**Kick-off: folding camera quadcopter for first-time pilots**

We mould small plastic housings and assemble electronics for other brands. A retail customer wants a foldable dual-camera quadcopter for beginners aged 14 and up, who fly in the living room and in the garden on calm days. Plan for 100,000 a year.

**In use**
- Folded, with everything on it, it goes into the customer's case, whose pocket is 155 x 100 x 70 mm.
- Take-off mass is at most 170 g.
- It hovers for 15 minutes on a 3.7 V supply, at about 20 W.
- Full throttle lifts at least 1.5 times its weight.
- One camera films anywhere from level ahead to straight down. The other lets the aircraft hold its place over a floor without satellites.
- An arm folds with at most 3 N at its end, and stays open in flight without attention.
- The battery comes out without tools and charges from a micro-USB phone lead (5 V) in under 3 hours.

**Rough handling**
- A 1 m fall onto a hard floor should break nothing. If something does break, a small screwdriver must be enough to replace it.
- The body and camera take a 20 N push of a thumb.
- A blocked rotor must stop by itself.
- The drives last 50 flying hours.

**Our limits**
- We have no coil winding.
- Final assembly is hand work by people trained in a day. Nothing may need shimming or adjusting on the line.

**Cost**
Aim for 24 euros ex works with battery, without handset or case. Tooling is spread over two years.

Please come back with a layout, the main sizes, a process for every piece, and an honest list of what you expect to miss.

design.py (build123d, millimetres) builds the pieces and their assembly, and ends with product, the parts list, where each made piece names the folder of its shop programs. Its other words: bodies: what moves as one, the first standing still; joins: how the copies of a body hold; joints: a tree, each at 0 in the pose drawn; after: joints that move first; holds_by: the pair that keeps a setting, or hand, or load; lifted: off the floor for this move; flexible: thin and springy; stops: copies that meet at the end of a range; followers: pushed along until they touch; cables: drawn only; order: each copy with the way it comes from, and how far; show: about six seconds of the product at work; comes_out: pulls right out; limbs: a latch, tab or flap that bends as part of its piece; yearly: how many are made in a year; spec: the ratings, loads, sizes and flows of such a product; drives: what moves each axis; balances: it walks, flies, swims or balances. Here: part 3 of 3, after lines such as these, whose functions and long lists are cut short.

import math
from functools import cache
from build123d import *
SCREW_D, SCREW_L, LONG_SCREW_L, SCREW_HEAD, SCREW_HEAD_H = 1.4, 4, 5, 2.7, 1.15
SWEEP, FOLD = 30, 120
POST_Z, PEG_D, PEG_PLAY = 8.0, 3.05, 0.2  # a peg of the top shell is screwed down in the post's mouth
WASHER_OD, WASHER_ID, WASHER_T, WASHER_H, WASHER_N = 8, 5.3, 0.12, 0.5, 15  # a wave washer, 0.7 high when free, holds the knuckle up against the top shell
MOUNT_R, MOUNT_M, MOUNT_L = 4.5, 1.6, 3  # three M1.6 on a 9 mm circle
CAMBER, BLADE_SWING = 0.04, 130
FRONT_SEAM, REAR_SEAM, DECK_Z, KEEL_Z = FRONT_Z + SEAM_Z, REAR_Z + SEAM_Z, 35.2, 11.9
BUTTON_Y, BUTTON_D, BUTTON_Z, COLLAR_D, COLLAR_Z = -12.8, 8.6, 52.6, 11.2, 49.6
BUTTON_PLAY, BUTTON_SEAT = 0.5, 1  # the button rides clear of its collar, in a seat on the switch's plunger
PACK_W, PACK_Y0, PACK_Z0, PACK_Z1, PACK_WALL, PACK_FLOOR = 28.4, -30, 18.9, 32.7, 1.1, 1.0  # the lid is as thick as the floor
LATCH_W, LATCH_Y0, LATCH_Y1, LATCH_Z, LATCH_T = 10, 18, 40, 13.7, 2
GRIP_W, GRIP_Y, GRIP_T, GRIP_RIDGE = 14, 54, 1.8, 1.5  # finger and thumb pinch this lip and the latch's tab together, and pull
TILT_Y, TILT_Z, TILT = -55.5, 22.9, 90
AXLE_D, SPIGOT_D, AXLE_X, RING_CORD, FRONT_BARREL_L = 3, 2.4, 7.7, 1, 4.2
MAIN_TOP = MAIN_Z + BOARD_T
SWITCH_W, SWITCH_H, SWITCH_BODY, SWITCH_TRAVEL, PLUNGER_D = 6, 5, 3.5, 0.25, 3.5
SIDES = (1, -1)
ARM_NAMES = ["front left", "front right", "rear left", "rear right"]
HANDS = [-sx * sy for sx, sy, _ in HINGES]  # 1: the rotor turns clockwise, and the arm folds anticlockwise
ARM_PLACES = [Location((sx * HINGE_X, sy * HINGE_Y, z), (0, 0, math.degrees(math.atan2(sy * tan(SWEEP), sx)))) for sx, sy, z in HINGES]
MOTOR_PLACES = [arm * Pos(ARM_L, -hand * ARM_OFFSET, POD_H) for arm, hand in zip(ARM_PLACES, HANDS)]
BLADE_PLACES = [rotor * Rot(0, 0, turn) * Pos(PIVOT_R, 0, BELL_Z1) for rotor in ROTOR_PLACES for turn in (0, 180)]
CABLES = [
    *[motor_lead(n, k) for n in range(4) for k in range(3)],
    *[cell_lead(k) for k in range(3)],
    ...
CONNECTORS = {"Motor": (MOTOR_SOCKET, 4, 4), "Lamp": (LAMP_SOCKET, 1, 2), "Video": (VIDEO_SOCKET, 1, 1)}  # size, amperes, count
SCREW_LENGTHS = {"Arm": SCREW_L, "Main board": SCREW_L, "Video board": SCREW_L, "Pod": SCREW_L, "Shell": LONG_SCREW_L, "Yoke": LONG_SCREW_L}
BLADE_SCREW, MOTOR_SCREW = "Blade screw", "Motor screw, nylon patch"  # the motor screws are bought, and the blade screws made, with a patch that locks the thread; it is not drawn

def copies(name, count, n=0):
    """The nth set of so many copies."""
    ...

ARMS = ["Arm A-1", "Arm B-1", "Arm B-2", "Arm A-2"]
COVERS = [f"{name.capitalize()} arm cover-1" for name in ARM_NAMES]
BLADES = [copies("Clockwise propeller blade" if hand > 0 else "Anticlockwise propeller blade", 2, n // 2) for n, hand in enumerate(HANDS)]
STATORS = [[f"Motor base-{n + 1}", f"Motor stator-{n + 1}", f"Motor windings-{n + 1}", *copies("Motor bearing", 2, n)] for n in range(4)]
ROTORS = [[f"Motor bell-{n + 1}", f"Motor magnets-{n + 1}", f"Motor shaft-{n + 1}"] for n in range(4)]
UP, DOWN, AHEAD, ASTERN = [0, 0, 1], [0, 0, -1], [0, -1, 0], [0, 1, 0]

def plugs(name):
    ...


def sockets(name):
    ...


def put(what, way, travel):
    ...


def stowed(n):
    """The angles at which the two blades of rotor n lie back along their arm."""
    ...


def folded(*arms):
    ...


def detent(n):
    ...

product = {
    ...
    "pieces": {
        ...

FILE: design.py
        "Wave washer": {"bought": f"wave spring washer {WASHER_ID} x {WASHER_OD} x {WASHER_T}, for 5 mm shaft, {WASHER_N} N", "material": "spring steel", "finish": "bright steel", "grams": 0.03, "flexible": True},
        "Friction ring": {"bought": f"ORING {AXLE_D}x{RING_CORD}", "material": "rubber NBR"},
        MOTOR_SCREW: {"bought": f"ISO7045 M{MOUNT_M}x{MOUNT_L}", "finish": "zinc steel"},
        **{f"{name} screw": {"bought": f"TAPPING {SCREW_D}x{length}", "finish": "zinc steel"} for name, length in SCREW_LENGTHS.items()},
    },
    "bodies": {
        "body": ["Lower body-1"],
        **{f"{name} arm": [ARMS[n], COVERS[n], *STATORS[n], *copies(MOTOR_SCREW, 3, n), *copies("Arm screw", 5, n)] for n, name in enumerate(ARM_NAMES)},
        **{f"{name} rotor": [*ROTORS[n], *copies(BLADE_SCREW, 2, n)] for n, name in enumerate(ARM_NAMES)},
        **{f"{name} blade {k + 1}": [BLADES[n][k]] for n, name in enumerate(ARM_NAMES) for k in range(2)},
        "camera head": ["Camera housing-1", "Camera lid-1", "Front camera-1", *copies("Trunnion", 2)],
        "battery": ["Battery tray-1", "Battery lid-1", "Cell tape-1", "Battery cell-1", "Charge board-1", "Battery socket-1"],
        "power button": ["Power button-1"],
        "switch button": ["Power switch button-1"],
    },
    "joins": [  # glue is solvent cement between ABS pieces, an adhesive face on the foams, a clear adhesive on polycarbonate and the cameras, and the nylon patch that the blade screws come with
        ["Status window-1", "Top shell-1", "glue"], ["Left lamp lens-1", "Lower body-1", "glue"], ["Right lamp lens-1", "Lower body-1", "glue"],
        ["Power switch-1", "Main board-1", "solder"], ["Barometer-1", "Main board-1", "solder"], *[[fuse, "Main board-1", "solder"] for fuse in copies("Motor fuse", 4)], ["Barometer foam-1", "Top shell-1", "glue"],
        ["Battery plug-1", "Main board-1", "solder"], *[[socket, "Main board-1", "solder"] for name in CONNECTORS for socket in sockets(name)],
        *[[plug, socket, "press"] for name in CONNECTORS for plug, socket in zip(plugs(name), sockets(name))],
        *[[screw, f"Motor bell-{n + 1}", "glue"] for n in range(4) for screw in copies(BLADE_SCREW, 2, n)],
        ["Lens barrel-1", "Belly pod-1", "glue"], ["Downward camera-1", "Lens barrel-1", "glue"],
        ["Front camera-1", "Camera housing-1", "glue"], ["Camera lid-1", "Camera housing-1", "glue"], *[[pin, "Camera housing-1", "glue"] for pin in copies("Trunnion", 2)],
        ["Cell tape-1", "Battery tray-1", "glue"], ["Battery cell-1", "Cell tape-1", "glue"], ["Battery socket-1", "Charge board-1", "solder"], ["Battery lid-1", "Battery tray-1", "glue"],
    ],
    "joints": [
        *[{"name": f"{name} fold", "type": "hinge", "on": "body", "moves": f"{name} arm", "at": list(ARM_PLACES[n].position + (0, 0, POST_Z)), "axis": [0, 0, HANDS[n]], "range": [0, FOLD],
           "holds_by": [f"{name} detent", ARMS[n]], "lifted": True, "after": stowed(n) | (stowed(n + 2) | folded(n + 2) if n < 2 else {})} for n, name in enumerate(ARM_NAMES)],
        *[{"name": f"{name} rotor", "type": "hinge", "on": f"{name} arm", "moves": f"{name} rotor", "at": list(MOTOR_PLACES[n].position), "axis": [0, 0, -HANDS[n]]} for n, name in enumerate(ARM_NAMES)],
        *[{"name": f"{name} blade {k + 1}", "type": "hinge", "on": f"{name} rotor", "moves": f"{name} blade {k + 1}", "at": list(BLADE_PLACES[2 * n + k].position), "axis": UP,
           "range": [-BLADE_SWING, BLADE_SWING]} for n, name in enumerate(ARM_NAMES) for k in range(2)],  # free: the spin pulls each blade straight
        {"name": "camera tilt", "type": "hinge", "on": "body", "moves": "camera head", "at": [0, TILT_Y, TILT_Z], "axis": [1, 0, 0], "range": [0, TILT], "holds_by": ["Friction ring-1", "Trunnion-1"]},
        {"name": "battery", "type": "slide", "on": "body", "moves": "battery", "at": [0, 0, PACK_Z0], "axis": ASTERN, "range": [0, 80], "comes_out": True, "after": {"battery latch": 5}},
        {"name": "power button", "type": "slide", "on": "body", "moves": "power button", "at": [0, BUTTON_Y, BUTTON_Z], "axis": DOWN, "range": [-BUTTON_PLAY, SWITCH_TRAVEL]},
        {"name": "power switch", "type": "slide", "on": "body", "moves": "switch button", "at": [0, BUTTON_Y, MAIN_TOP + SWITCH_H], "axis": DOWN, "range": [0, SWITCH_TRAVEL]},
    ],
    "limbs": [
        *[detent(n) for n in range(4)],
        {"name": "battery latch", "of": "Battery tray-1", "box": [[-LATCH_W / 2 - 0.2, LATCH_Y0 + LATCH_T + 0.1, KEEL_Z - 0.5], [LATCH_W / 2 + 0.2, GRIP_Y + 0.5, LATCH_Z + LATCH_T + 0.5]],
         "at": [0, LATCH_Y0 + LATCH_T + 0.1, LATCH_Z + LATCH_T / 2], "axis": [1, 0, 0], "range": [0, 5]},
    ],
    "followers": [{"joint": f"{name} detent", "between": [f"{name} detent", ARMS[n]], "toward": -1} for n, name in enumerate(ARM_NAMES)]
                 + [{"joint": "power switch", "between": ["Power switch button-1", "Power button-1"], "toward": -1}],
    "stops": [
        *[{"joint": f"{name} fold", "at": end, "between": [ARMS[n], "Lower body-1"]} for n, name in enumerate(ARM_NAMES) for end in (0, FOLD)],
        {"joint": "camera tilt", "at": 0, "between": ["Camera lid-1", "Camera yoke-1"]}, {"joint": "camera tilt", "at": TILT, "between": ["Camera housing-1", "Camera yoke-1"]},
    ],
    "drives": [{"joint": f"{name} rotor", "by": [f"Motor stator-{n + 1}", f"Motor bell-{n + 1}"], "rated": 0.006, "peak": 0.0085, "speed": 66000} for n, name in enumerate(ARM_NAMES)],
    "balances": True,
    "cables": CABLES,
    "order": [
        *[{"group": f"{name} arm", "steps": [{"put": [ARMS[n]]}, put(STATORS[n] + ROTORS[n], UP, 15), put(copies(MOTOR_SCREW, 3, n), DOWN, 15), put(COVERS[n], DOWN, 12),
                                             put(copies("Arm screw", 5, n), DOWN, 10)]} for n, name in enumerate(ARM_NAMES)],
        {"group": "main board", "steps": [{"put": ["Main board-1"]}, put(["Power switch-1", "Power switch button-1"], UP, 10), put("Barometer-1", UP, 10), put(copies("Motor fuse", 4), UP, 10),
                                          put([socket for name in CONNECTORS for socket in sockets(name)], UP, 10), put("Battery plug-1", DOWN, 10)]},
        {"group": "top shell", "steps": [{"put": ["Top shell-1"]}, put("Status window-1", DOWN, 35), put("Barometer foam-1", DOWN, 35)]},
        {"group": "camera head", "steps": [{"put": ["Camera housing-1"]}, put("Front camera-1", ASTERN, 15), put("Camera lid-1", ASTERN, 10)]},
        {"group": "camera", "steps": [{"put": ["Camera yoke-1"]}, put("@camera head", AHEAD, 20),
                                      *[put(f"{name}-{k + 1}", [side, 0, 0], 12) for name in ("Friction ring", "Trunnion") for k, side in enumerate(SIDES)]]},
        {"group": "belly pod", "steps": [{"put": ["Belly pod-1"]}, put("Lens barrel-1", DOWN, 10), put("Downward camera-1", UP, 30), put("Video board-1", UP, 25), put(copies("Video board screw", 2), UP, 25),
                                         put("@camera", AHEAD, 20), put(copies("Yoke screw", 2), UP, 25)]},  # both flat cables are latched from above, in the open pod
        {"group": "charge board", "steps": [{"put": ["Charge board-1"]}, put("Battery socket-1", UP, 10)]},
        {"group": "battery", "steps": [{"put": ["Battery tray-1"]}, put("@charge board", UP, 15), put("Cell tape-1", UP, 15), put("Battery cell-1", UP, 15), put("Battery lid-1", UP, 12)]},
        {"put": ["Lower body-1"]},
        put(copies("Lamp board", 2), UP, 12), put(["Left lamp lens-1", "Right lamp lens-1"], UP, 12), put("Nose grille-1", UP, 12),
        put("@main board", UP, 30), put(copies("Main board screw", 4), UP, 15), put(plugs("Lamp"), UP, 12),
        put(copies("Wave washer", 4), UP, 40), *[put(f"@{name} arm", UP, 50) for name in ARM_NAMES], put(plugs("Motor"), UP, 12),
        {"put": ["@belly pod"], "path": [[0, -3, 0], [0, 0, -35]]}, put(copies("Pod screw", 2), DOWN, 30), put(plugs("Video"), UP, 12),
        put("Power button-1", UP, 12), put("@top shell", UP, 40), put(copies("Shell screw", 8), DOWN, 35),
        put([blade for pair in BLADES for blade in pair], UP, 10), put(copies(BLADE_SCREW, 8), UP, 10),
        put("@battery", ASTERN, 85),
    ],
    "show": [
        {"light": True, "seconds": 0.4},
        {"move": {f"{name} rotor": 1440 for name in ARM_NAMES} | {"camera tilt": TILT}, "seconds": 2.4, "steady": True},
        {"move": stowed(0) | stowed(1) | stowed(2) | stowed(3) | {"camera tilt": 0}, "seconds": 0.8},
        {"move": folded(2, 3), "seconds": 1.2},
        {"move": folded(0, 1), "seconds": 1.2},
    ],
    "spec": {"grams": 130, "volts": 3.7, "watts": 20, "run_hours": 0.25},
}
